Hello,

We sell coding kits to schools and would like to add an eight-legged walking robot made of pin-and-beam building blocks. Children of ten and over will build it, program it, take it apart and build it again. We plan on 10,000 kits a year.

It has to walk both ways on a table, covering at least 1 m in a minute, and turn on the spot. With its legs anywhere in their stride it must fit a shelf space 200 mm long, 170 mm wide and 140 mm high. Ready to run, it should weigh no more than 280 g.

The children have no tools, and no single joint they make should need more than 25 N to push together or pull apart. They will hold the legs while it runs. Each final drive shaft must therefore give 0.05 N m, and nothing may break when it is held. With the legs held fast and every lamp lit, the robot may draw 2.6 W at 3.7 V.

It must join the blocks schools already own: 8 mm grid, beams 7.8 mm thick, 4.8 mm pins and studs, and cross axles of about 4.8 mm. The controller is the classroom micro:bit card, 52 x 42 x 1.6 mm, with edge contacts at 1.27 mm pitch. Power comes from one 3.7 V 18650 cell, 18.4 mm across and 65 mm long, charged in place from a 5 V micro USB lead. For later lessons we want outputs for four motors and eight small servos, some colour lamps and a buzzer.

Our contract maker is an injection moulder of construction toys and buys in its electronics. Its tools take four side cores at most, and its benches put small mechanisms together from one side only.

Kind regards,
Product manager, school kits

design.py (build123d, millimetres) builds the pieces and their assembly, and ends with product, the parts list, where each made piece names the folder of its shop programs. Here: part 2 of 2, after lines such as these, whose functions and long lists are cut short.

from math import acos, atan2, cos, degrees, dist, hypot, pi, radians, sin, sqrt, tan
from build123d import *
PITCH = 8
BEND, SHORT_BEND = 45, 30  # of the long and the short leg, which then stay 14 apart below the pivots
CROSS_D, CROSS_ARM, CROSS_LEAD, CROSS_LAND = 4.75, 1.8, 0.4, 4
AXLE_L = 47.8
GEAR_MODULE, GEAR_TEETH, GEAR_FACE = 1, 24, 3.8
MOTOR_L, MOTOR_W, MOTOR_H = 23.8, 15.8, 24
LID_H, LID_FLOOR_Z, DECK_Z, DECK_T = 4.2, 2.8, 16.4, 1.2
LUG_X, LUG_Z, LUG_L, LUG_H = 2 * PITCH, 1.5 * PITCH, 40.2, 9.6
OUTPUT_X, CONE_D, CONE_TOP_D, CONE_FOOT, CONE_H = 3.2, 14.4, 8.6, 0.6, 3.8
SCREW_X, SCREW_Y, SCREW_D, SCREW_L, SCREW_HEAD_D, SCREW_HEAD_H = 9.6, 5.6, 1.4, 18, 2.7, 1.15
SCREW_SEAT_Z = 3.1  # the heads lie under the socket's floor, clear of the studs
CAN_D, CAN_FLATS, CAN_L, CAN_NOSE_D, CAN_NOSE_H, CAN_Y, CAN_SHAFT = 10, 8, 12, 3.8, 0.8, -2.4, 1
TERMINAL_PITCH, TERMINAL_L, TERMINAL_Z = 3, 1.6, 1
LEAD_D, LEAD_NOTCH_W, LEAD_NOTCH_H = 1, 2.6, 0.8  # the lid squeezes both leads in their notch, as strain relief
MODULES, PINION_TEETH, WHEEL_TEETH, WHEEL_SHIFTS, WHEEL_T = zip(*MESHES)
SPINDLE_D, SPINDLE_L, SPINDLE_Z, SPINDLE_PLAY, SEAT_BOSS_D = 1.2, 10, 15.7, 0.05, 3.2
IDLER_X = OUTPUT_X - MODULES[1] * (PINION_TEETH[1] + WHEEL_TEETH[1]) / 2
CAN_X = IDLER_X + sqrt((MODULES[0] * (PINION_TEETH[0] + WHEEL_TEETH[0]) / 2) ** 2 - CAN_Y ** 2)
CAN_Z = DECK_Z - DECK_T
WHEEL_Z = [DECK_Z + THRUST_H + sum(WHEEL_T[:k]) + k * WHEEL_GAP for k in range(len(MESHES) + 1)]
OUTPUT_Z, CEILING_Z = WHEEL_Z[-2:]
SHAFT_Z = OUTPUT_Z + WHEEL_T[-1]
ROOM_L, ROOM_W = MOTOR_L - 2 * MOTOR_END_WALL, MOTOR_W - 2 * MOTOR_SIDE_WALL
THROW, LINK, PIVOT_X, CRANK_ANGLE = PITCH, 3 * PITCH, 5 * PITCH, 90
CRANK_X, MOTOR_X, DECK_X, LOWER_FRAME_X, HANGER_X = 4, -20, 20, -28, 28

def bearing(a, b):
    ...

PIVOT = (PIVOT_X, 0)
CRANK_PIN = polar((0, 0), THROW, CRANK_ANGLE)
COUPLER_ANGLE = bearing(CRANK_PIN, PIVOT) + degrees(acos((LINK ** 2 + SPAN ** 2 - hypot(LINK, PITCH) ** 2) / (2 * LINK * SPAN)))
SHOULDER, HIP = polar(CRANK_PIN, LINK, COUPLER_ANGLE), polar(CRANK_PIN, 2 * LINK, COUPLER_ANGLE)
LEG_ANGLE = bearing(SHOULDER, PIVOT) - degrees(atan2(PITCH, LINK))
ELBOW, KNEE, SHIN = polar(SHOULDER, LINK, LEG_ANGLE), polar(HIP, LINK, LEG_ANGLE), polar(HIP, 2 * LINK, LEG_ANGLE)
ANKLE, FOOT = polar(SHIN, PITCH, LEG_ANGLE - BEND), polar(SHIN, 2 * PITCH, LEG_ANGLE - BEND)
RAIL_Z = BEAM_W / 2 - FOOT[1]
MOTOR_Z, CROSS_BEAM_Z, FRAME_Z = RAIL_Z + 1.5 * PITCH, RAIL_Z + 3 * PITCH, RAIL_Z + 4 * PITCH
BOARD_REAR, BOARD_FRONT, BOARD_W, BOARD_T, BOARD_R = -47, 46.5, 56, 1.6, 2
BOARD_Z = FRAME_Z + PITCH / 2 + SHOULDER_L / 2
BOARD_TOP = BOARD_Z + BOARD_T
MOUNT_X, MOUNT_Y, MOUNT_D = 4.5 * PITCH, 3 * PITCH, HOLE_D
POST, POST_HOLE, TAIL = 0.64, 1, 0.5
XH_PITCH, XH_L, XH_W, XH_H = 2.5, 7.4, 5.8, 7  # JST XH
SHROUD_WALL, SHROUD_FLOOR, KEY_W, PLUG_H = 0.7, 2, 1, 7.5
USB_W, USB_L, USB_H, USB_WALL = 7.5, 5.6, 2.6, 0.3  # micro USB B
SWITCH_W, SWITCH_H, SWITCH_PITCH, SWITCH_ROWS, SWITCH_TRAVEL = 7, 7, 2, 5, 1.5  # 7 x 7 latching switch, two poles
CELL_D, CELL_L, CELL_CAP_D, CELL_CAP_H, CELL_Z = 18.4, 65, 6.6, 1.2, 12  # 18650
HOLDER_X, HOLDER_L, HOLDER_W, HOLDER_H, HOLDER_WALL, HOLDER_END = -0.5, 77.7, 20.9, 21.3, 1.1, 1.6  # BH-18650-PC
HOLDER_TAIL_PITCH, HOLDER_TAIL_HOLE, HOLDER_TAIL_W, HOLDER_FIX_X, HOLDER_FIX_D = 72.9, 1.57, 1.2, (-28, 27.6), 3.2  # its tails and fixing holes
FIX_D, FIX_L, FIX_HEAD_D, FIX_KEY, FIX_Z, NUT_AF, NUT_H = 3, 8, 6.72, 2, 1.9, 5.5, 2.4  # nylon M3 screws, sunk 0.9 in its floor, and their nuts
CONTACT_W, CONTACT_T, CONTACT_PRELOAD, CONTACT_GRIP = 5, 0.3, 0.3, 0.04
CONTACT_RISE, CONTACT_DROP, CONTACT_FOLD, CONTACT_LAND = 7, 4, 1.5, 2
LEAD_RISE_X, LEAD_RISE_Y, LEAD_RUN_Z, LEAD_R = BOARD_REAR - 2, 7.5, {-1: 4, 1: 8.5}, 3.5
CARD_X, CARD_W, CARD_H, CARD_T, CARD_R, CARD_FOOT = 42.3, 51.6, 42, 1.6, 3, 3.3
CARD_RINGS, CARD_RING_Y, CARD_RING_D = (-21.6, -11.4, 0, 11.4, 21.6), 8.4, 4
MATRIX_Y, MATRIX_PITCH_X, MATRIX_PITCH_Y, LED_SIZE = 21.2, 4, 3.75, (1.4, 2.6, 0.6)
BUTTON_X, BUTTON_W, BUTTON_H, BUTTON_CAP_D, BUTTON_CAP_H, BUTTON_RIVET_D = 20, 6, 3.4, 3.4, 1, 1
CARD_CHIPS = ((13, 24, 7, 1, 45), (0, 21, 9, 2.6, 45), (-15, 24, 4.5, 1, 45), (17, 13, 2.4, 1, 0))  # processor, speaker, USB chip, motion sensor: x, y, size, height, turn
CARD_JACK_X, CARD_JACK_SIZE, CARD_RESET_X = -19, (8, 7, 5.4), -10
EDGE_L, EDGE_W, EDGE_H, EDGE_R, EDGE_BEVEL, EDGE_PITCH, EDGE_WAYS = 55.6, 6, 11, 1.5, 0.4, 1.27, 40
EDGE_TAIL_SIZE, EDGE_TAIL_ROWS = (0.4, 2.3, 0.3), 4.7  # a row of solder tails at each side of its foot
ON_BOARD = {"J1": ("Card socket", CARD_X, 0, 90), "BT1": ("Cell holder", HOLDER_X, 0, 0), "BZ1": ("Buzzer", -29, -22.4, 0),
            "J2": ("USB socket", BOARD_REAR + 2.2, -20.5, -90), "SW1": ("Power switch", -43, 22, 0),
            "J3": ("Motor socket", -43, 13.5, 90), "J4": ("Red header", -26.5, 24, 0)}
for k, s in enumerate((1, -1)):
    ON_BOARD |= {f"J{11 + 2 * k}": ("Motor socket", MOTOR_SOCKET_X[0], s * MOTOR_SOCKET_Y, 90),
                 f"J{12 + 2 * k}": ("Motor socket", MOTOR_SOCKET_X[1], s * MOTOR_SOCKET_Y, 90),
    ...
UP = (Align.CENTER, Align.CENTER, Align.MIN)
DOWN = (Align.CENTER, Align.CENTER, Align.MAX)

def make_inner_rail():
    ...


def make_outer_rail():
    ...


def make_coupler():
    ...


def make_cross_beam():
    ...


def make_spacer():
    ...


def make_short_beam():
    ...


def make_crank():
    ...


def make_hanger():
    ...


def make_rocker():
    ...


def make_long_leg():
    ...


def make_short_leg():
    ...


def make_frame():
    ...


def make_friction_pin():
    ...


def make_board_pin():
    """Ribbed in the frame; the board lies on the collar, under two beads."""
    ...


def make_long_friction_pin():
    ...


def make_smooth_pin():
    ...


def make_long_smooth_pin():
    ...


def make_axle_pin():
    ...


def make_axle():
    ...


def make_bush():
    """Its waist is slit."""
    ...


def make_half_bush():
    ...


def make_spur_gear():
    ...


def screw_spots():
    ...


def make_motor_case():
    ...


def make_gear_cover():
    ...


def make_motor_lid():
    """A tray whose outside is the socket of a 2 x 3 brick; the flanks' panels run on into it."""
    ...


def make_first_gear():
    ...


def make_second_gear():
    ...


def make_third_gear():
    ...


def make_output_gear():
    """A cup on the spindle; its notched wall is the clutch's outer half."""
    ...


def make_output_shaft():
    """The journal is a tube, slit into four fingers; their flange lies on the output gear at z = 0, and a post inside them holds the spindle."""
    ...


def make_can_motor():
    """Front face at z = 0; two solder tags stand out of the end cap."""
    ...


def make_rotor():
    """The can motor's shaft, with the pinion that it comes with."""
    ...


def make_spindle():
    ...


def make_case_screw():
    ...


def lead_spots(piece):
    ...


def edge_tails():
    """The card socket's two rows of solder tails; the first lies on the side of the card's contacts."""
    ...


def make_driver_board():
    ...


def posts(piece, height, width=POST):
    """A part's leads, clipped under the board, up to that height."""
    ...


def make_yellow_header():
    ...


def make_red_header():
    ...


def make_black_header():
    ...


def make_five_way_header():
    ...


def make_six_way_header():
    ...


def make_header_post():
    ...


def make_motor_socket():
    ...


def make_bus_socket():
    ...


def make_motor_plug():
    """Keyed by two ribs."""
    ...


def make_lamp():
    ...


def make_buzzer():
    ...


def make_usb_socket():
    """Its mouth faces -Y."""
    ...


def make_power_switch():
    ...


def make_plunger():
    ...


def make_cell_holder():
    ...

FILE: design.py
def make_holder_screw():
    r, head, tip = FIX_D / 2, FIX_HEAD_D / 2, FIX_D / 10
    with BuildPart() as screw:
        with BuildSketch(Plane.XZ):
            Polygon((0, -FIX_L), (r - tip, -FIX_L), (r, tip - FIX_L), (r, r - head), (head, 0), (0, 0), align=None)
        revolve(axis=Axis.Z)
        with BuildSketch():
            RegularPolygon(FIX_KEY / 2, 6, major_radius=False)
        extrude(amount=-2 * FIX_KEY / 3, mode=Mode.SUBTRACT)
    return screw.part


def make_holder_nut():
    with BuildPart() as nut:
        with BuildSketch():
            RegularPolygon(NUT_AF / 2, 6, major_radius=False)
            Circle(FIX_D / 2, mode=Mode.SUBTRACT)
        extrude(amount=NUT_H)
    return nut.part


def make_cell_contact():
    """A bowed leaf that stands on the holder's floor against the end wall at x = 0 and presses on the cell."""
    bow, floor = (HOLDER_L - CELL_L) / 2 - HOLDER_END + CONTACT_PRELOAD, CELL_Z - CELL_D / 2
    top, tip, land = CELL_Z + CONTACT_RISE, CELL_Z - CONTACT_DROP, CONTACT_LAND / 2
    outer = [(0, floor), (0, top), (CONTACT_FOLD, top), (bow, CELL_Z + land), (bow, CELL_Z - land), (bow - CONTACT_FOLD, tip)]
    inner = [(x - CONTACT_T, z) for x, z in outer[:2:-1]] + [(CONTACT_FOLD - CONTACT_T / 2, top - CONTACT_T), (CONTACT_T, top - CONTACT_T), (CONTACT_T, floor)]
    with BuildPart() as contact:
        with BuildSketch(Plane.XZ):
            Polygon(*(outer + inner)[::-1], align=None)
        extrude(amount=CONTACT_W / 2, both=True)
    return contact.part


def make_cell():
    with BuildPart() as cell:
        Cylinder(CELL_D / 2, CELL_L - CELL_CAP_H, align=UP)
        chamfer(cell.edges().filter_by(GeomType.CIRCLE), CELL_CAP_H / 3)
        Cylinder(CELL_CAP_D / 2, CELL_L, align=UP)
    return cell.part


def make_card_socket():
    locks = posts("Card socket", TAIL)
    with BuildPart() as socket:
        with BuildSketch():
            RectangleRounded(EDGE_L, EDGE_W, EDGE_R)
        extrude(amount=EDGE_H)
        chamfer(socket.edges().group_by(Axis.Z)[-1], EDGE_BEVEL)
        with Locations((0, 0, CARD_FOOT)):
            Box(CARD_W, CARD_T - CONTACT_GRIP, EDGE_H, align=UP, mode=Mode.SUBTRACT)
        chamfer(socket.faces().sort_by(Axis.Z)[-1].inner_wires()[0].edges(), EDGE_BEVEL)
        with Locations(*edge_tails()):
            Box(*EDGE_TAIL_SIZE, align=UP)
        add(locks)
    return socket.part


# ---- The bought micro:bit card: its front face is z = 0

def make_card():
    with BuildPart() as card:
        with BuildSketch():
            with Locations((0, CARD_H / 2)):
                RectangleRounded(CARD_W, CARD_H, CARD_R)
            with Locations(*[(x, CARD_RING_Y) for x in CARD_RINGS]):
                Circle(CARD_RING_D / 2, mode=Mode.SUBTRACT)
        extrude(amount=-CARD_T)
        for x, y, size, height, turn in CARD_CHIPS:
            with Locations(Location((x, y, -CARD_T), turn)):
                Box(size, size, height, align=DOWN)
    return card.part


def make_card_led():
    with BuildPart() as led:
        Box(*LED_SIZE, align=UP)
    return led.part


def make_card_button():
    with BuildPart() as button:
        Box(BUTTON_W, BUTTON_W, BUTTON_H, align=UP)
        Cylinder(BUTTON_CAP_D / 2, BUTTON_H + BUTTON_CAP_H, align=UP)
        with GridLocations(BUTTON_W - 1.5 * BUTTON_RIVET_D, BUTTON_W - 1.5 * BUTTON_RIVET_D, 2, 2):
            Cylinder(BUTTON_RIVET_D / 2, BUTTON_H + BUTTON_CAP_H / 3, align=UP)
    return button.part


def make_card_usb():
    return make_usb_socket()


def make_card_jack():
    """The card's own battery socket, open toward +Y."""
    length, depth, height = CARD_JACK_SIZE
    with BuildPart() as jack:
        Box(length, depth, height, align=UP)
        with Locations((0, SHROUD_FLOOR, height / 2)):
            Box(length - 2 * SHROUD_WALL, depth, height - 2 * SHROUD_WALL, mode=Mode.SUBTRACT)
    return jack.part


# ---- Where each copy stands, what it moves with, what holds it, and when it goes in

places, bodies = {}, {"chassis": []}
joins, joints, loops, couples, drives, cables, order = [], [], [], [], [], [], []
ABOVE, BELOW, AHEAD = Vector(0, 0, 1), Vector(0, 0, -1), Vector(1, 0, 0)


def place(piece, where, body="chassis"):
    """Sets down a copy of a piece and gives its name."""
    places.setdefault(piece, []).append(where.location if isinstance(where, Plane) else where)
    name = f"{piece}-{len(places[piece])}"
    bodies.setdefault(body, []).append(name)
    return name


def put(copies, way=None, travel=20, steps=order):
    steps.append({"put": [copies] if isinstance(copies, str) else list(copies), **({"from": list(way), "travel": travel} if way else {})})


def hold(how, copy, *others):
    joins.extend([copy, other, how] for other in others)


def hinge(name, on, at):
    joints.append({"name": name, "type": "hinge", "on": on, "moves": name, "at": list(at), "axis": [0, 1, 0]})


def keyed(link, axle_pin, seat):
    """An axle pin's cross end, pressed into a link's cross hole, closes a loop; it bears by opposite arms, so the two turn as one."""
    for arm in (-1, 1):
        loops.append({"between": [link, axle_pin], "at": list(seat.from_local_coords((arm * (CROSS_D + CROSS_ARM) / 4, 0, -PITCH / 2))), "axis": [0, 1, 0]})


def meshed(turn, teeth, at, other_teeth, other_at):
    """The turn of the other wheel at which it meshes with this one."""
    line = bearing(at, other_at)
    return line + 180 + (180 - (turn - line) * teeth) / other_teeth


def gearmotor(hand, s):
    """Builds one side's gearmotor as a group; gives its case, its output shaft, its rotor and can, and the place of the gear on its output."""
    frame = Plane((MOTOR_X, s * PITCH / 2, MOTOR_Z), x_dir=AHEAD, z_dir=(0, s, 0)).location
    out, steps = Vector(0, s, 0), []
    output_at, idler_at, can_at = (OUTPUT_X, 0), (IDLER_X, 0), (CAN_X, CAN_Y)
    case = place("Motor case", frame)
    idler_spindle, output_spindle = (place("Spindle", frame * Pos(*at, SPINDLE_Z)) for at in (idler_at, output_at))

    # The greased train from the output back to the motor: piece, body, axis, height
    train = [("Output gear", "output", output_at, OUTPUT_Z), ("Third gear", "third gear", idler_at, WHEEL_Z[2]),
             ("Second gear", "second gear", output_at, WHEEL_Z[1]), ("First gear", "first gear", idler_at, WHEEL_Z[0]),
             ("Rotor", "rotor", can_at, CAN_Z)]
    turn, gears = s * 180 / GEAR_TEETH, []
    gear_place = frame * Location((OUTPUT_X, 0, MOTOR_H + PITCH), turn)
    shaft = place("Output shaft", frame * Location((OUTPUT_X, 0, SHAFT_Z), turn), f"{hand} output")  # keyed to its gear by the clutch's ridges
    for k, (piece, body, at, z) in enumerate(train):
        if k:
            _, driven, driven_at, _ = train[k - 1]
            turn = meshed(turn, WHEEL_TEETH[-k], driven_at, PINION_TEETH[-k], at)
        gears.append(place(piece, frame * Location((*at, z), turn), f"{hand} {body}"))
        hinge(f"{hand} {body}", "chassis", (frame * Pos(*at, z)).position)
        if k:
            couples.append({"follows": f"{hand} {body}", "drive": f"{hand} {driven}", "ratio": -WHEEL_TEETH[-k] / PINION_TEETH[-k], "between": [gears[k], gears[k - 1]]})
    can = place("Can motor", frame * Pos(CAN_X, CAN_Y, CAN_Z))
    cover, lid = place("Gear cover", frame), place("Motor lid", frame)
    screws = [place("Case screw", frame * Pos(spot.position.X, spot.position.Y, SCREW_SEAT_Z) * Rot(180, 0, 0)) for spot in screw_spots().local_locations]
    hold("press", idler_spindle, cover)

    # The cover lies open side up, and everything goes in from above
    put(cover, steps=steps)
    for copies in (idler_spindle, shaft, gears[0], output_spindle, *gears[1:-1], case, [can, gears[-1]], lid, screws):
        put(copies, -out, 30, steps=steps)
    order.append({"group": f"{hand} gearmotor", "steps": steps})
    return {"case": case, "output": shaft, "drive": [can, gears[-1]], "gear place": gear_place, "frame": frame}


def upright_pins(xs, ys, z, piece="Friction pin"):
    return {(x, y): place(piece, Pos(x, y, z)) for x in xs for y in ys}


def core():
    """The lower frame, both gearmotors, the cross beams and the deck."""
    motors = {s: gearmotor(hand, s) for hand, s in SIDES}
    lug_xs, lug_ys = (MOTOR_X - LUG_X, MOTOR_X + LUG_X), (-2 * PITCH, 2 * PITCH)
    lower = place("Frame", Pos(LOWER_FRAME_X, 0, RAIL_Z) * Rot(0, 0, 90))
    under, over = upright_pins(lug_xs, lug_ys, RAIL_Z + PITCH / 2), upright_pins(lug_xs, lug_ys, CROSS_BEAM_Z - PITCH / 2)
    beams = {x: place("Cross beam", Pos(x, -3 * PITCH, CROSS_BEAM_Z) * Rot(0, 0, 90)) for x in lug_xs}
    deck_pins = upright_pins(lug_xs, (-PITCH, PITCH), FRAME_Z - PITCH / 2)
    rear, front = (place("Frame", Pos(x, 0, FRAME_Z)) for x in (-DECK_X, DECK_X))
    ties = [place("Friction pin", Pos(0, y, FRAME_Z) * Rot(0, 90, 0)) for y in lug_ys]
    for (x, y), copy in under.items():
        hold("snap", copy, lower, motors[1 if y > 0 else -1]["case"])
    for (x, y), copy in over.items():
        hold("snap", copy, motors[1 if y > 0 else -1]["case"], beams[x])
    for (x, y), copy in deck_pins.items():
        hold("snap", copy, beams[x], rear)
    for copy in ties:
        hold("snap", copy, rear, front)
    put(lower)
    put(under.values(), ABOVE)
    for hand, _ in SIDES:
        put(f"@{hand} gearmotor", ABOVE, 30)
    for copies in (over.values(), beams.values(), deck_pins.values(), rear):
        put(copies, ABOVE)
    put(ties, AHEAD)
    put(front, AHEAD)
    return motors, lower, rear, front


def flat(s, layer, x, z=RAIL_Z, angle=0, mirrored=False):
    """The place of a beam or gear that lies in that layer of one side."""
    return Plane((x, s * layer * PITCH, z), x_dir=(cos(radians(angle)), 0, sin(radians(angle))), z_dir=(0, 1 if mirrored else -1, 0))


def through(s, layer, x, z=RAIL_Z, angle=0, inward=False):
    """The place of a pin whose collar lies outside that layer; its long or round end points outward, or inward."""
    return flat(s, layer + 0.5, x, z, angle, mirrored=(s > 0) != inward)


def hanger(s, front):
    copy, top_pin = place("Hanger", flat(s, 2, HANGER_X, FRAME_Z)), place("Friction pin", through(s, 2, HANGER_X, FRAME_Z, 60))
    hold("snap", top_pin, front, copy)
    put(top_pin, Vector(0, -s, 0), 10)
    order.append({"put": [copy], "path": [[0, -s * 10, 0], [0, 0, -60]]})
    return copy


def outrigger(hand, s, motor, lower, hanging):
    """One side's rails, spacers and crank shaft, layer by layer outward; gives the beams that carry the rockers, and the crank."""
    out, crank_body = Vector(0, s, 0), f"{hand} crank"
    hole = lambda k: CRANK_X + k * PITCH
    inner, outer = place("Inner rail", flat(s, 3, hole(-8))), place("Outer rail", flat(s, 6, hole(-6)))
    front, rear = ([place("Spacer", flat(s, layer, hole(k))) for layer in (4, 5)] for k in (3, -9))
    block = place("Short beam", flat(s, 7, hole(4)))

    def pins(layer, *rows):
        """Pins pushed into that layer: the hole, counted from the crank shaft, and the beams that each one joins."""
        copies = [place("Long friction pin" if len(members) == 3 else "Friction pin", through(s, layer, hole(k), angle=25 * k)) for k, *members in rows]
        for copy, (_, *members) in zip(copies, rows):
            hold("snap", copy, *members)
        put(copies, out)

    pins(2, (-6, lower, inner), (-2, lower, inner), (4, hanging, inner, front[0]))
    put(inner, out)
    pins(3, (-8, inner, *rear), (-5, inner, *rear), (6, inner, *front))
    put([front[0], rear[0]], out)
    pins(4, (-9, *rear), (-6, *rear, outer), (3, *front, outer), (7, *front))
    put([front[1], rear[1]], out)
    pins(5, (4, front[1], outer, block))

    axle = place("Axle", flat(s, 4.5, CRANK_X, mirrored=s > 0).offset(-AXLE_L / 2), crank_body)
    inner_bush = place("Bush", flat(s, 2, CRANK_X), crank_body)
    stack = [place(piece, flat(s, layer, CRANK_X), crank_body) for piece, layer in (("Half bush", 3.75), ("Spur gear", 4.5), ("Half bush", 5.25))]
    motor_gear = place("Spur gear", motor["gear place"], f"{hand} output")
    crank = place("Crank", flat(s, 7, CRANK_X, angle=CRANK_ANGLE), crank_body)
    hold("press", axle, inner_bush, *stack, crank)
    hold("press", motor["output"], motor_gear)
    put(axle, out, 50)
    order.append({"put": [inner_bush], "path": [[0, -s * 10, 0], [0, 0, -30]]})
    for copy in (*stack, motor_gear, outer):
        put(copy, out, 40)
    pins(6, (6, outer, block))
    put([block, crank], out)

    hinge(crank_body, "chassis", flat(s, 4.5, CRANK_X).origin)
    couples.append({"follows": f"{hand} output", "drive": crank_body, "ratio": -1, "between": [motor_gear, stack[1]]})
    # 7,800 rpm idle and 0.75 mN m stalled, through 110.6:1 and five meshes that pass 60%; walking and turning take 0.006 N m on average, and 0.02 as a foot lands
    drives.append({"joint": crank_body, "by": motor["drive"], "rated": 0.015, "peak": 0.05, "speed": 420, "brake": False})
    return outer, block, crank


def legs(hand, s, outer, block, crank):
    """One side's two leg groups on their common crank pin; the rear one lies a layer further in, but for its long leg."""
    out = Vector(0, s, 0)
    crank_pin = place("Long smooth pin", through(s, 7, CRANK_X + CRANK_PIN[0], RAIL_Z + CRANK_PIN[1]), f"{hand} crank")
    hold("snap", crank_pin, crank)
    put(crank_pin, out)
    for end, way, layer, leg_layer in (("rear", -1, 7, 9), ("front", 1, 8, 8)):
        name = lambda link: f"{hand} {end} {link}"
        spot = lambda point: (CRANK_X + way * point[0], RAIL_Z + point[1])
        turned = lambda angle: angle if way > 0 else 180 - angle
        link = lambda piece, layer, point, angle, body: place(piece, flat(s, layer, *spot(point), turned(angle), way < 0), name(body))
        centre = lambda layer, point: flat(s, layer, *spot(point)).origin
        rocker = link("Rocker", layer, SHOULDER, LEG_ANGLE, "rocker")
        coupler = link("Coupler", layer + 1, CRANK_PIN, COUPLER_ANGLE, "coupler")
        short_leg = link("Short leg", layer + 1, KNEE, COUPLER_ANGLE + 180, "short leg")
        long_leg = link("Long leg", leg_layer, HIP, LEG_ANGLE, "long leg")
        if way > 0:
            pivot_pin = place("Long smooth pin", through(s, layer - 1, *spot(PIVOT), inward=True))
            hold("snap", pivot_pin, outer, block)
        else:
            pivot_pin = place("Smooth pin", through(s, layer - 1, *spot(PIVOT)))
            hold("snap", pivot_pin, outer)
        elbow_pin = place("Smooth pin", through(s, layer, *spot(ELBOW), 70), name("rocker"))
        shoulder_seat = through(s, layer, *spot(SHOULDER), turned(LEG_ANGLE))
        knee_seat = through(s, 8, *spot(KNEE), turned(COUPLER_ANGLE), inward=way > 0)
        shoulder_pin, knee_pin = place("Axle pin", shoulder_seat, name("shoulder pin")), place("Axle pin", knee_seat, name("knee pin"))
        hip_pin = place("Axle pin", through(s, 8, *spot(HIP), turned(LEG_ANGLE), inward=way < 0), name("long leg"))
        # The smooth ends snap into their links and then turn there; the cross ends are keyed
        hold("snap", elbow_pin, rocker, short_leg)
        hold("snap", pivot_pin, rocker)
        hold("snap", coupler, crank_pin, shoulder_pin, hip_pin)
        hold("snap", knee_pin, long_leg)
        hold("press", hip_pin, long_leg)

        put(pivot_pin, out)
        put(rocker, out)
        put([elbow_pin, shoulder_pin], out)
        steps, inside = [], out * way
        put(long_leg, steps=steps)
        put([hip_pin, knee_pin], inside, steps=steps)
        put([coupler, short_leg], inside, steps=steps)
        if way < 0:
            foot = link("Short beam", 8, SHIN, LEG_ANGLE - BEND, "long leg")
            foot_pins = [place("Friction pin", through(s, 8, *spot(point), 40), name("long leg")) for point in (SHIN, ANKLE)]
            for copy in foot_pins:
                hold("snap", copy, long_leg, foot)
            put(foot_pins, inside, steps=steps)
            put(foot, inside, steps=steps)
        order.append({"group": name("legs"), "steps": steps})
        put("@" + name("legs"), out, 30)

        hinge(name("rocker"), "chassis", centre(layer, PIVOT))
        hinge(name("coupler"), f"{hand} crank", centre(layer + 1, CRANK_PIN))
        hinge(name("short leg"), name("rocker"), centre(layer + 1, ELBOW))
        hinge(name("long leg"), name("coupler"), centre(layer + 1, HIP))
        hinge(name("shoulder pin"), name("coupler"), centre(layer + 1, SHOULDER))
        hinge(name("knee pin"), name("long leg"), centre(leg_layer, KNEE))
        keyed(name("rocker"), name("shoulder pin"), shoulder_seat)
        keyed(name("short leg"), name("knee pin"), knee_seat)


def electronics(motors, rear, front):
    """The driver board with its parts, the cell, the card, and the motors' leads."""
    steps = []
    board = place("Driver board", Pos(0, 0, BOARD_Z))
    seats = {ref: Location((x, y, BOARD_TOP), turn) for ref, (_, x, y, turn) in ON_BOARD.items()}
    parts = {ref: place(ON_BOARD[ref][0], seat) for ref, seat in seats.items()}
    plunger = place("Plunger", seats["SW1"] * Pos(0, 0, SWITCH_H / 2), "power button")
    joints.append({"name": "power button", "type": "slide", "on": "chassis", "moves": "power button", "at": list((seats["SW1"] * Pos(0, 0, SWITCH_H)).position),
                   "axis": list(BELOW), "range": [0, SWITCH_TRAVEL], "holds_by": [parts["SW1"], plunger]})
    contacts = [place("Cell contact", seats["BT1"] * Rot(0, 0, turn) * Pos(HOLDER_END - HOLDER_L / 2, 0, 0)) for turn in (0, 180)]
    put(board, steps=steps)
    fittings = {"SW1": [plunger], "BT1": contacts}
    for ref, (piece, *_) in ON_BOARD.items():
        if piece.endswith("header"):
            fittings[ref] = [place("Header post", seats[ref] * Pos(*spot)) for spot in lead_spots(piece)]
            hold("solder", board, *fittings[ref])
        else:
            hold("solder", board, parts[ref])
        put([parts[ref], *fittings.get(ref, [])], ABOVE, 30, steps=steps)
    put([place("Holder screw", seats["BT1"] * Pos(x, 0, FIX_Z)) for x in HOLDER_FIX_X], ABOVE, 30, steps=steps)
    put([place("Holder nut", seats["BT1"] * Pos(x, 0, -BOARD_T - NUT_H)) for x in HOLDER_FIX_X], BELOW, steps=steps)
    order.append({"group": "driver", "steps": steps})
    mounts = upright_pins((-MOUNT_X, MOUNT_X), (-MOUNT_Y, MOUNT_Y), FRAME_Z + PITCH / 2, "Board pin")
    for (x, _), copy in mounts.items():
        hold("snap", copy, front if x > 0 else rear, board)
    put(mounts.values(), ABOVE)
    put("@driver", ABOVE, 30)

    cell = place("Cell", seats["BT1"] * Pos(CELL_L / 2, 0, CELL_Z) * Rot(0, -90, 0))
    hold("snap", cell, parts["BT1"])
    put(cell, ABOVE, 30)

    face = Plane((CARD_X + CARD_T / 2, 0, BOARD_TOP + CARD_FOOT), x_dir=(0, 1, 0), z_dir=AHEAD).location
    back = lambda x, y: face * Pos(x, y, -CARD_T) * Rot(0, 180, 0)
    card = [place("Card", face),
            *[place("Card LED", face * Pos(i * MATRIX_PITCH_X, MATRIX_Y + j * MATRIX_PITCH_Y)) for i in range(-2, 3) for j in range(-2, 3)],
            *[place("Card button", face * Pos(x, MATRIX_Y)) for x in (-BUTTON_X, BUTTON_X)],
            place("Card button", back(CARD_RESET_X, CARD_H - BUTTON_W / 2)),
            place("Card jack", back(CARD_JACK_X, CARD_H - CARD_JACK_SIZE[1] / 2)),
            place("Card USB", back(0, CARD_H - USB_L / 2 + 1) * Rot(0, 0, 180))]
    hold("solder", *card)
    hold("press", parts["J1"], card[0])  # the socket's contact springs grip the card
    put(card, ABOVE, 30)

    # The leads leave each case at the rear, rise behind the board and run along the holder to their plug
    for s, ref in ((1, "J11"), (-1, "J13")):
        plug_at = seats[ref] * Pos(0, 0, SHROUD_FLOOR)
        plug = place("Motor plug", plug_at)
        hold("press", plug, parts[ref])  # the plug's sprung contacts and its friction latch hold it
        put(plug, ABOVE)
        for k, colour in ((-1, "red"), (1, "black")):
            inside = lambda x, y, z: list((motors[s]["frame"] * Pos(x, y, z)).position)
            tag_x, tag_y, tag_z, apart = CAN_X + k * TERMINAL_PITCH / 2, CAN_Y + CAN_FLATS / 2 + TERMINAL_L, CAN_Z - CAN_L + TERMINAL_Z, k * 0.6 * LEAD_D
            notch_z, lane, run_z = LID_H + LEAD_NOTCH_H / 2, s * (HOLDER_W / 2 + LEAD_D), BOARD_TOP + LEAD_RUN_Z[s] - apart
            rise_y, end = s * LEAD_RISE_Y + apart, (plug_at * Pos(k * XH_PITCH / 2, 0, PLUG_H)).position
            way = [(inside(tag_x, tag_y, tag_z), None), (inside(IDLER_X, tag_y + LEAD_D + apart, tag_z), -AHEAD),
                   (inside(-ROOM_L / 2, apart, notch_z), -AHEAD), (inside(-MOTOR_L / 2 - LEAD_R, apart, notch_z), -AHEAD),
                   ([LEAD_RISE_X, rise_y, CROSS_BEAM_Z], ABOVE), ([LEAD_RISE_X, rise_y, run_z - LEAD_R], ABOVE),
                   ([HOLDER_X - HOLDER_L / 2 - LEAD_D, lane, run_z], AHEAD), ([end.X - 5 * LEAD_R + apart, lane, run_z], AHEAD),
                   ([end.X - LEAD_R, (lane + end.Y) / 2, end.Z + LEAD_R - apart], AHEAD), (list(end), BELOW), (list(end + BELOW * LEAD_D), BELOW)]
            cables.append({"d": LEAD_D, "finish": f"{colour} plastic", "through": [["chassis", at] if along is None else ["chassis", at, list(along)] for at, along in way]})


SIDES = (("right", -1), ("left", 1))
motors, lower_frame, rear_frame, front_frame = core()
hangers = {s: hanger(s, front_frame) for _, s in SIDES}
for hand, s in SIDES:
    legs(hand, s, *outrigger(hand, s, motors[s], lower_frame, hangers[s]))
electronics(motors, rear_frame, front_frame)

if __name__ == "__main__":
    def copies(piece, shape):
        return [where * shape for where in places[piece]]

    assembly = Compound(children=[
        *copies("Frame", make_frame()),  # Frame

        *copies("Cross beam", make_cross_beam()),  # Cross beam
        *copies("Hanger", make_hanger()),  # Hanger
        *copies("Inner rail", make_inner_rail()),  # Inner rail
        *copies("Outer rail", make_outer_rail()),  # Outer rail
        *copies("Spacer", make_spacer()),  # Spacer
        *copies("Short beam", make_short_beam()),  # Short beam
        *copies("Crank", make_crank()),  # Crank
        *copies("Coupler", make_coupler()),  # Coupler
        *copies("Rocker", make_rocker()),  # Rocker
        *copies("Long leg", make_long_leg()),  # Long leg
        *copies("Short leg", make_short_leg()),  # Short leg
        *copies("Friction pin", make_friction_pin()),  # Friction pin
        *copies("Board pin", make_board_pin()),  # Board pin
        *copies("Long friction pin", make_long_friction_pin()),  # Long friction pin
        *copies("Smooth pin", make_smooth_pin()),  # Smooth pin
        *copies("Long smooth pin", make_long_smooth_pin()),  # Long smooth pin
        *copies("Axle pin", make_axle_pin()),  # Axle pin
        *copies("Axle", make_axle()),  # Axle
        *copies("Bush", make_bush()),  # Bush
        *copies("Half bush", make_half_bush()),  # Half bush
        *copies("Spur gear", make_spur_gear()),  # Spur gear
        *copies("Motor case", make_motor_case()),  # Motor case
        *copies("Gear cover", make_gear_cover()),  # Gear cover
        *copies("Motor lid", make_motor_lid()),  # Motor lid
        *copies("First gear", make_first_gear()),  # First gear
        *copies("Second gear", make_second_gear()),  # Second gear
        *copies("Third gear", make_third_gear()),  # Third gear
        *copies("Output gear", make_output_gear()),  # Output gear
        *copies("Output shaft", make_output_shaft()),  # Output shaft
        *copies("Can motor", make_can_motor()),  # Can motor
        *copies("Rotor", make_rotor()),  # Rotor
        *copies("Spindle", make_spindle()),  # Spindle
        *copies("Case screw", make_case_screw()),  # Case screw
        *copies("Driver board", make_driver_board()),  # Driver board
        *copies("Card socket", make_card_socket()),  # Card socket
        *copies("Cell holder", make_cell_holder()),  # Cell holder
        *copies("Holder screw", make_holder_screw()),  # Holder screw
        *copies("Holder nut", make_holder_nut()),  # Holder nut
        *copies("Cell contact", make_cell_contact()),  # Cell contact
        *copies("Cell", make_cell()),  # Cell
        *copies("Buzzer", make_buzzer()),  # Buzzer
        *copies("USB socket", make_usb_socket()),  # USB socket
        *copies("Power switch", make_power_switch()),  # Power switch
        *copies("Plunger", make_plunger()),  # Plunger
        *copies("Motor socket", make_motor_socket()),  # Motor socket
        *copies("Motor plug", make_motor_plug()),  # Motor plug
        *copies("Bus socket", make_bus_socket()),  # Bus socket
        *copies("Yellow header", make_yellow_header()),  # Yellow header
        *copies("Red header", make_red_header()),  # Red header
        *copies("Black header", make_black_header()),  # Black header
        *copies("Five-way header", make_five_way_header()),  # Five-way header
        *copies("Six-way header", make_six_way_header()),  # Six-way header
        *copies("Header post", make_header_post()),  # Header post
        *copies("Lamp", make_lamp()),  # Lamp
        *copies("Card", make_card()),  # Card
        *copies("Card LED", make_card_led()),  # Card LED
        *copies("Card button", make_card_button()),  # Card button
        *copies("Card jack", make_card_jack()),  # Card jack
        *copies("Card USB", make_card_usb()),  # Card USB
    ])

    YELLOW, ORANGE, RED, CYAN, TAN = "#e8dc48", "#e5a410", "#dc0a0a", "#10d2f8", "#e6dea4"
    WHITE, LIGHT_GREY, GREY, DARK_GREY, BLACK = "#fafafa", "#b0b0b0", "#888888", "#525252", "#333333"
    ACETAL = "acetal (POM)"
    CAN_MOTOR = "brushed DC motor M10, 3.7 V 0.7 W 7800 rpm, with 8-tooth pinion and leads"
    MICRO_BIT = "micro:bit V2 controller card 3.3 V"
    HOLDER = "18650 cell holder BH-18650-PC for boards, with leaf contacts"
    HEADER = "pin header 2.54, one row, 3 A"
    SWITCH = "latching push switch 7 x 7, two poles, 30 V 0.1 A"

    def moulded(folder, colour, material="ABS"):
        return {"folder": folder, "material": material, "finish": f"{colour} plastic"}

    def bought(name, colour, grams, material="PA6"):
        return {"bought": name, "finish": f"{colour} plastic", "material": material, "grams": grams}

    product = {
        "name": "Building-block spider robot",
        "yearly": 10000,
        "pieces": {
            "Frame": moulded("frame", YELLOW),
            "Cross beam": moulded("beam_7", ORANGE),
            "Hanger": moulded("hanger", WHITE),
            "Inner rail": moulded("inner_rail", LIGHT_GREY),
            "Outer rail": moulded("outer_rail", RED),
            "Spacer": moulded("spacer", WHITE),
            "Short beam": moulded("short_beam", LIGHT_GREY),
            "Crank": moulded("crank", WHITE),
            "Coupler": moulded("beam_7", CYAN),
            "Rocker": moulded("rocker", YELLOW),
            "Long leg": moulded("long_leg", BLACK),
            "Short leg": moulded("short_leg", RED),
            "Friction pin": moulded("friction_pin", DARK_GREY, ACETAL),
            "Board pin": moulded("board_pin", WHITE, ACETAL),
            "Long friction pin": moulded("long_friction_pin", DARK_GREY, ACETAL),
            "Smooth pin": moulded("smooth_pin", "#d8d8d8", ACETAL),
            "Long smooth pin": moulded("long_smooth_pin", TAN, ACETAL),
            "Axle pin": moulded("axle_pin", TAN, ACETAL),
            "Axle": moulded("axle", DARK_GREY, ACETAL),
            "Bush": moulded("bush", LIGHT_GREY),
            "Half bush": moulded("half_bush", LIGHT_GREY),
            "Spur gear": moulded("spur_gear", GREY, ACETAL),
            "Motor case": moulded("motor_case", RED),
            "Gear cover": moulded("gear_cover", RED),
            "Motor lid": moulded("motor_lid", RED),
            "First gear": moulded("first_gear", WHITE, ACETAL),
            "Second gear": moulded("second_gear", WHITE, ACETAL),
            "Third gear": moulded("third_gear", WHITE, ACETAL),
            "Output gear": moulded("output_gear", WHITE, ACETAL),
            "Output shaft": moulded("output_shaft", GREY, ACETAL),
            "Can motor": {"bought": CAN_MOTOR, "finish": "zinc steel", "material": "steel DC01", "grams": 4},
            "Rotor": {"bought": CAN_MOTOR, "finish": "brass", "material": "brass C360", "grams": 0.17},
            "Spindle": {"bought": f"ISO2338 {SPINDLE_D}x{SPINDLE_L}"},
            "Case screw": {"bought": f"TAPPING {SCREW_D}x{SCREW_L}"},
            "Driver board": {"folder": "driver_board", "material": "FR4", "finish": "#6a6a6a plastic"},
            "Card socket": bought("micro:bit edge socket, 2 x 40 ways at 1.27, upright, with board locks", DARK_GREY, 4.5),
            "Cell holder": bought(HOLDER, BLACK, 7),
            "Holder screw": {"bought": f"ISO10642 M{FIX_D}x{FIX_L}", "material": "PA6", "finish": f"{BLACK} plastic"},
            "Holder nut": {"bought": f"ISO4032 M{FIX_D}", "material": "PA6", "finish": f"{BLACK} plastic"},
            "Cell contact": {"bought": HOLDER, "finish": "nickel", "material": "spring steel", "grams": 0.3, "flexible": True},
            "Cell": {"bought": "CELL 18650", "finish": "#08b4f4 plastic", "grams": 45},
            "Buzzer": bought("magnetic buzzer 9 x 5.5, 3 V", DARK_GREY, 0.7),
            "USB socket": {"bought": "micro USB B socket 5 V 1.8 A", "finish": "nickel", "material": "stainless steel 304", "grams": 0.3},
            "Power switch": bought(SWITCH, BLACK, 0.5),
            "Plunger": bought(SWITCH, WHITE, 0.1),
            "Motor socket": bought("JST B2B-XH-A socket 3 A", WHITE, 0.3),
            "Motor plug": bought("JST XHP-2 plug 3 A", WHITE, 0.2),
            "Bus socket": bought("JST B4B-PH-K socket 2 A", WHITE, 0.3),
            "Yellow header": bought(HEADER, "#eeee9c", 0.07),
            "Red header": bought(HEADER, RED, 0.07),
            "Black header": bought(HEADER, BLACK, 0.07),
            "Five-way header": bought(HEADER, BLACK, 0.09),
            "Six-way header": bought(HEADER, BLACK, 0.11),
            "Header post": {"bought": HEADER, "finish": "nickel", "material": "brass C260", "grams": 0.036},
            "Lamp": bought("addressable colour LED 5050, 3.5 to 5.5 V, 0.1 W", WHITE, 0.1),
            "Card": bought(MICRO_BIT, "#404040", 7.6, "FR4"),
            "Card LED": bought(MICRO_BIT, WHITE, 0.006),
            "Card button": bought(MICRO_BIT, GREY, 0.35),
            "Card jack": bought(MICRO_BIT, WHITE, 0.45),
            "Card USB": {"bought": MICRO_BIT, "finish": "nickel", "material": "stainless steel 304", "grams": 0.3},
        },
        "bodies": bodies,
        "joins": joins,
        "joints": joints,
        "loops": loops,
        "couples": couples,
        "drives": drives,
        # Cell, 3.7 V (3.0 to 4.2): DW01A protection in its minus; in its plus, ahead of all else, a 2 A resettable fuse and a polarity guard.
        # Motor rail, 3.7 V, behind a 4 A transistor whose gate the power switch works (0.4 mA); that switch is the only stop.
        #   Four DRV8837 bridges (1.8 A each), lamps and regulator take 1 A at most; that leaves 1 A for 3.3 to 6 V block servos on the headers.
        #   The lamps lose blue and green under 3.5 V, toward the end of a charge.
        # Logic rail, 3.3 V, 0.6 A, from the AP2112K: the buzzer, the bridges' logic, and the PCA9685, which commands them.
        # Card rail, 3.1 V, 0.03 A, from the logic rail through a Schottky diode: the card's own USB lead or battery can't feed the drives.
        # USB, 5 V, 0.25 A: the TP4056 charger, with a thermistor on the board's underside, below the cell.
        # Left motor, 0.2 A stalled: channel 1, socket J11, red and black 28 AWG leads. Right motor: channel 3, socket J13, likewise.
        # The only sensors are those on the card; there are no brakes, encoders or fans.
        "cables": cables,
        "order": order,
        "show": [{"move": {"left crank": 1080, "right crank": 1080}, "seconds": 3.6, "steady": True},
                 {"move": {"left crank": 1800, "right crank": 360}, "seconds": 2.4, "steady": True}],
        "spec": {"grams": 245, "volts": 3.7, "watts": 2.6, "loads": [{"joint": drive["joint"], "newton_metres": drive["peak"]} for drive in drives]},
    }
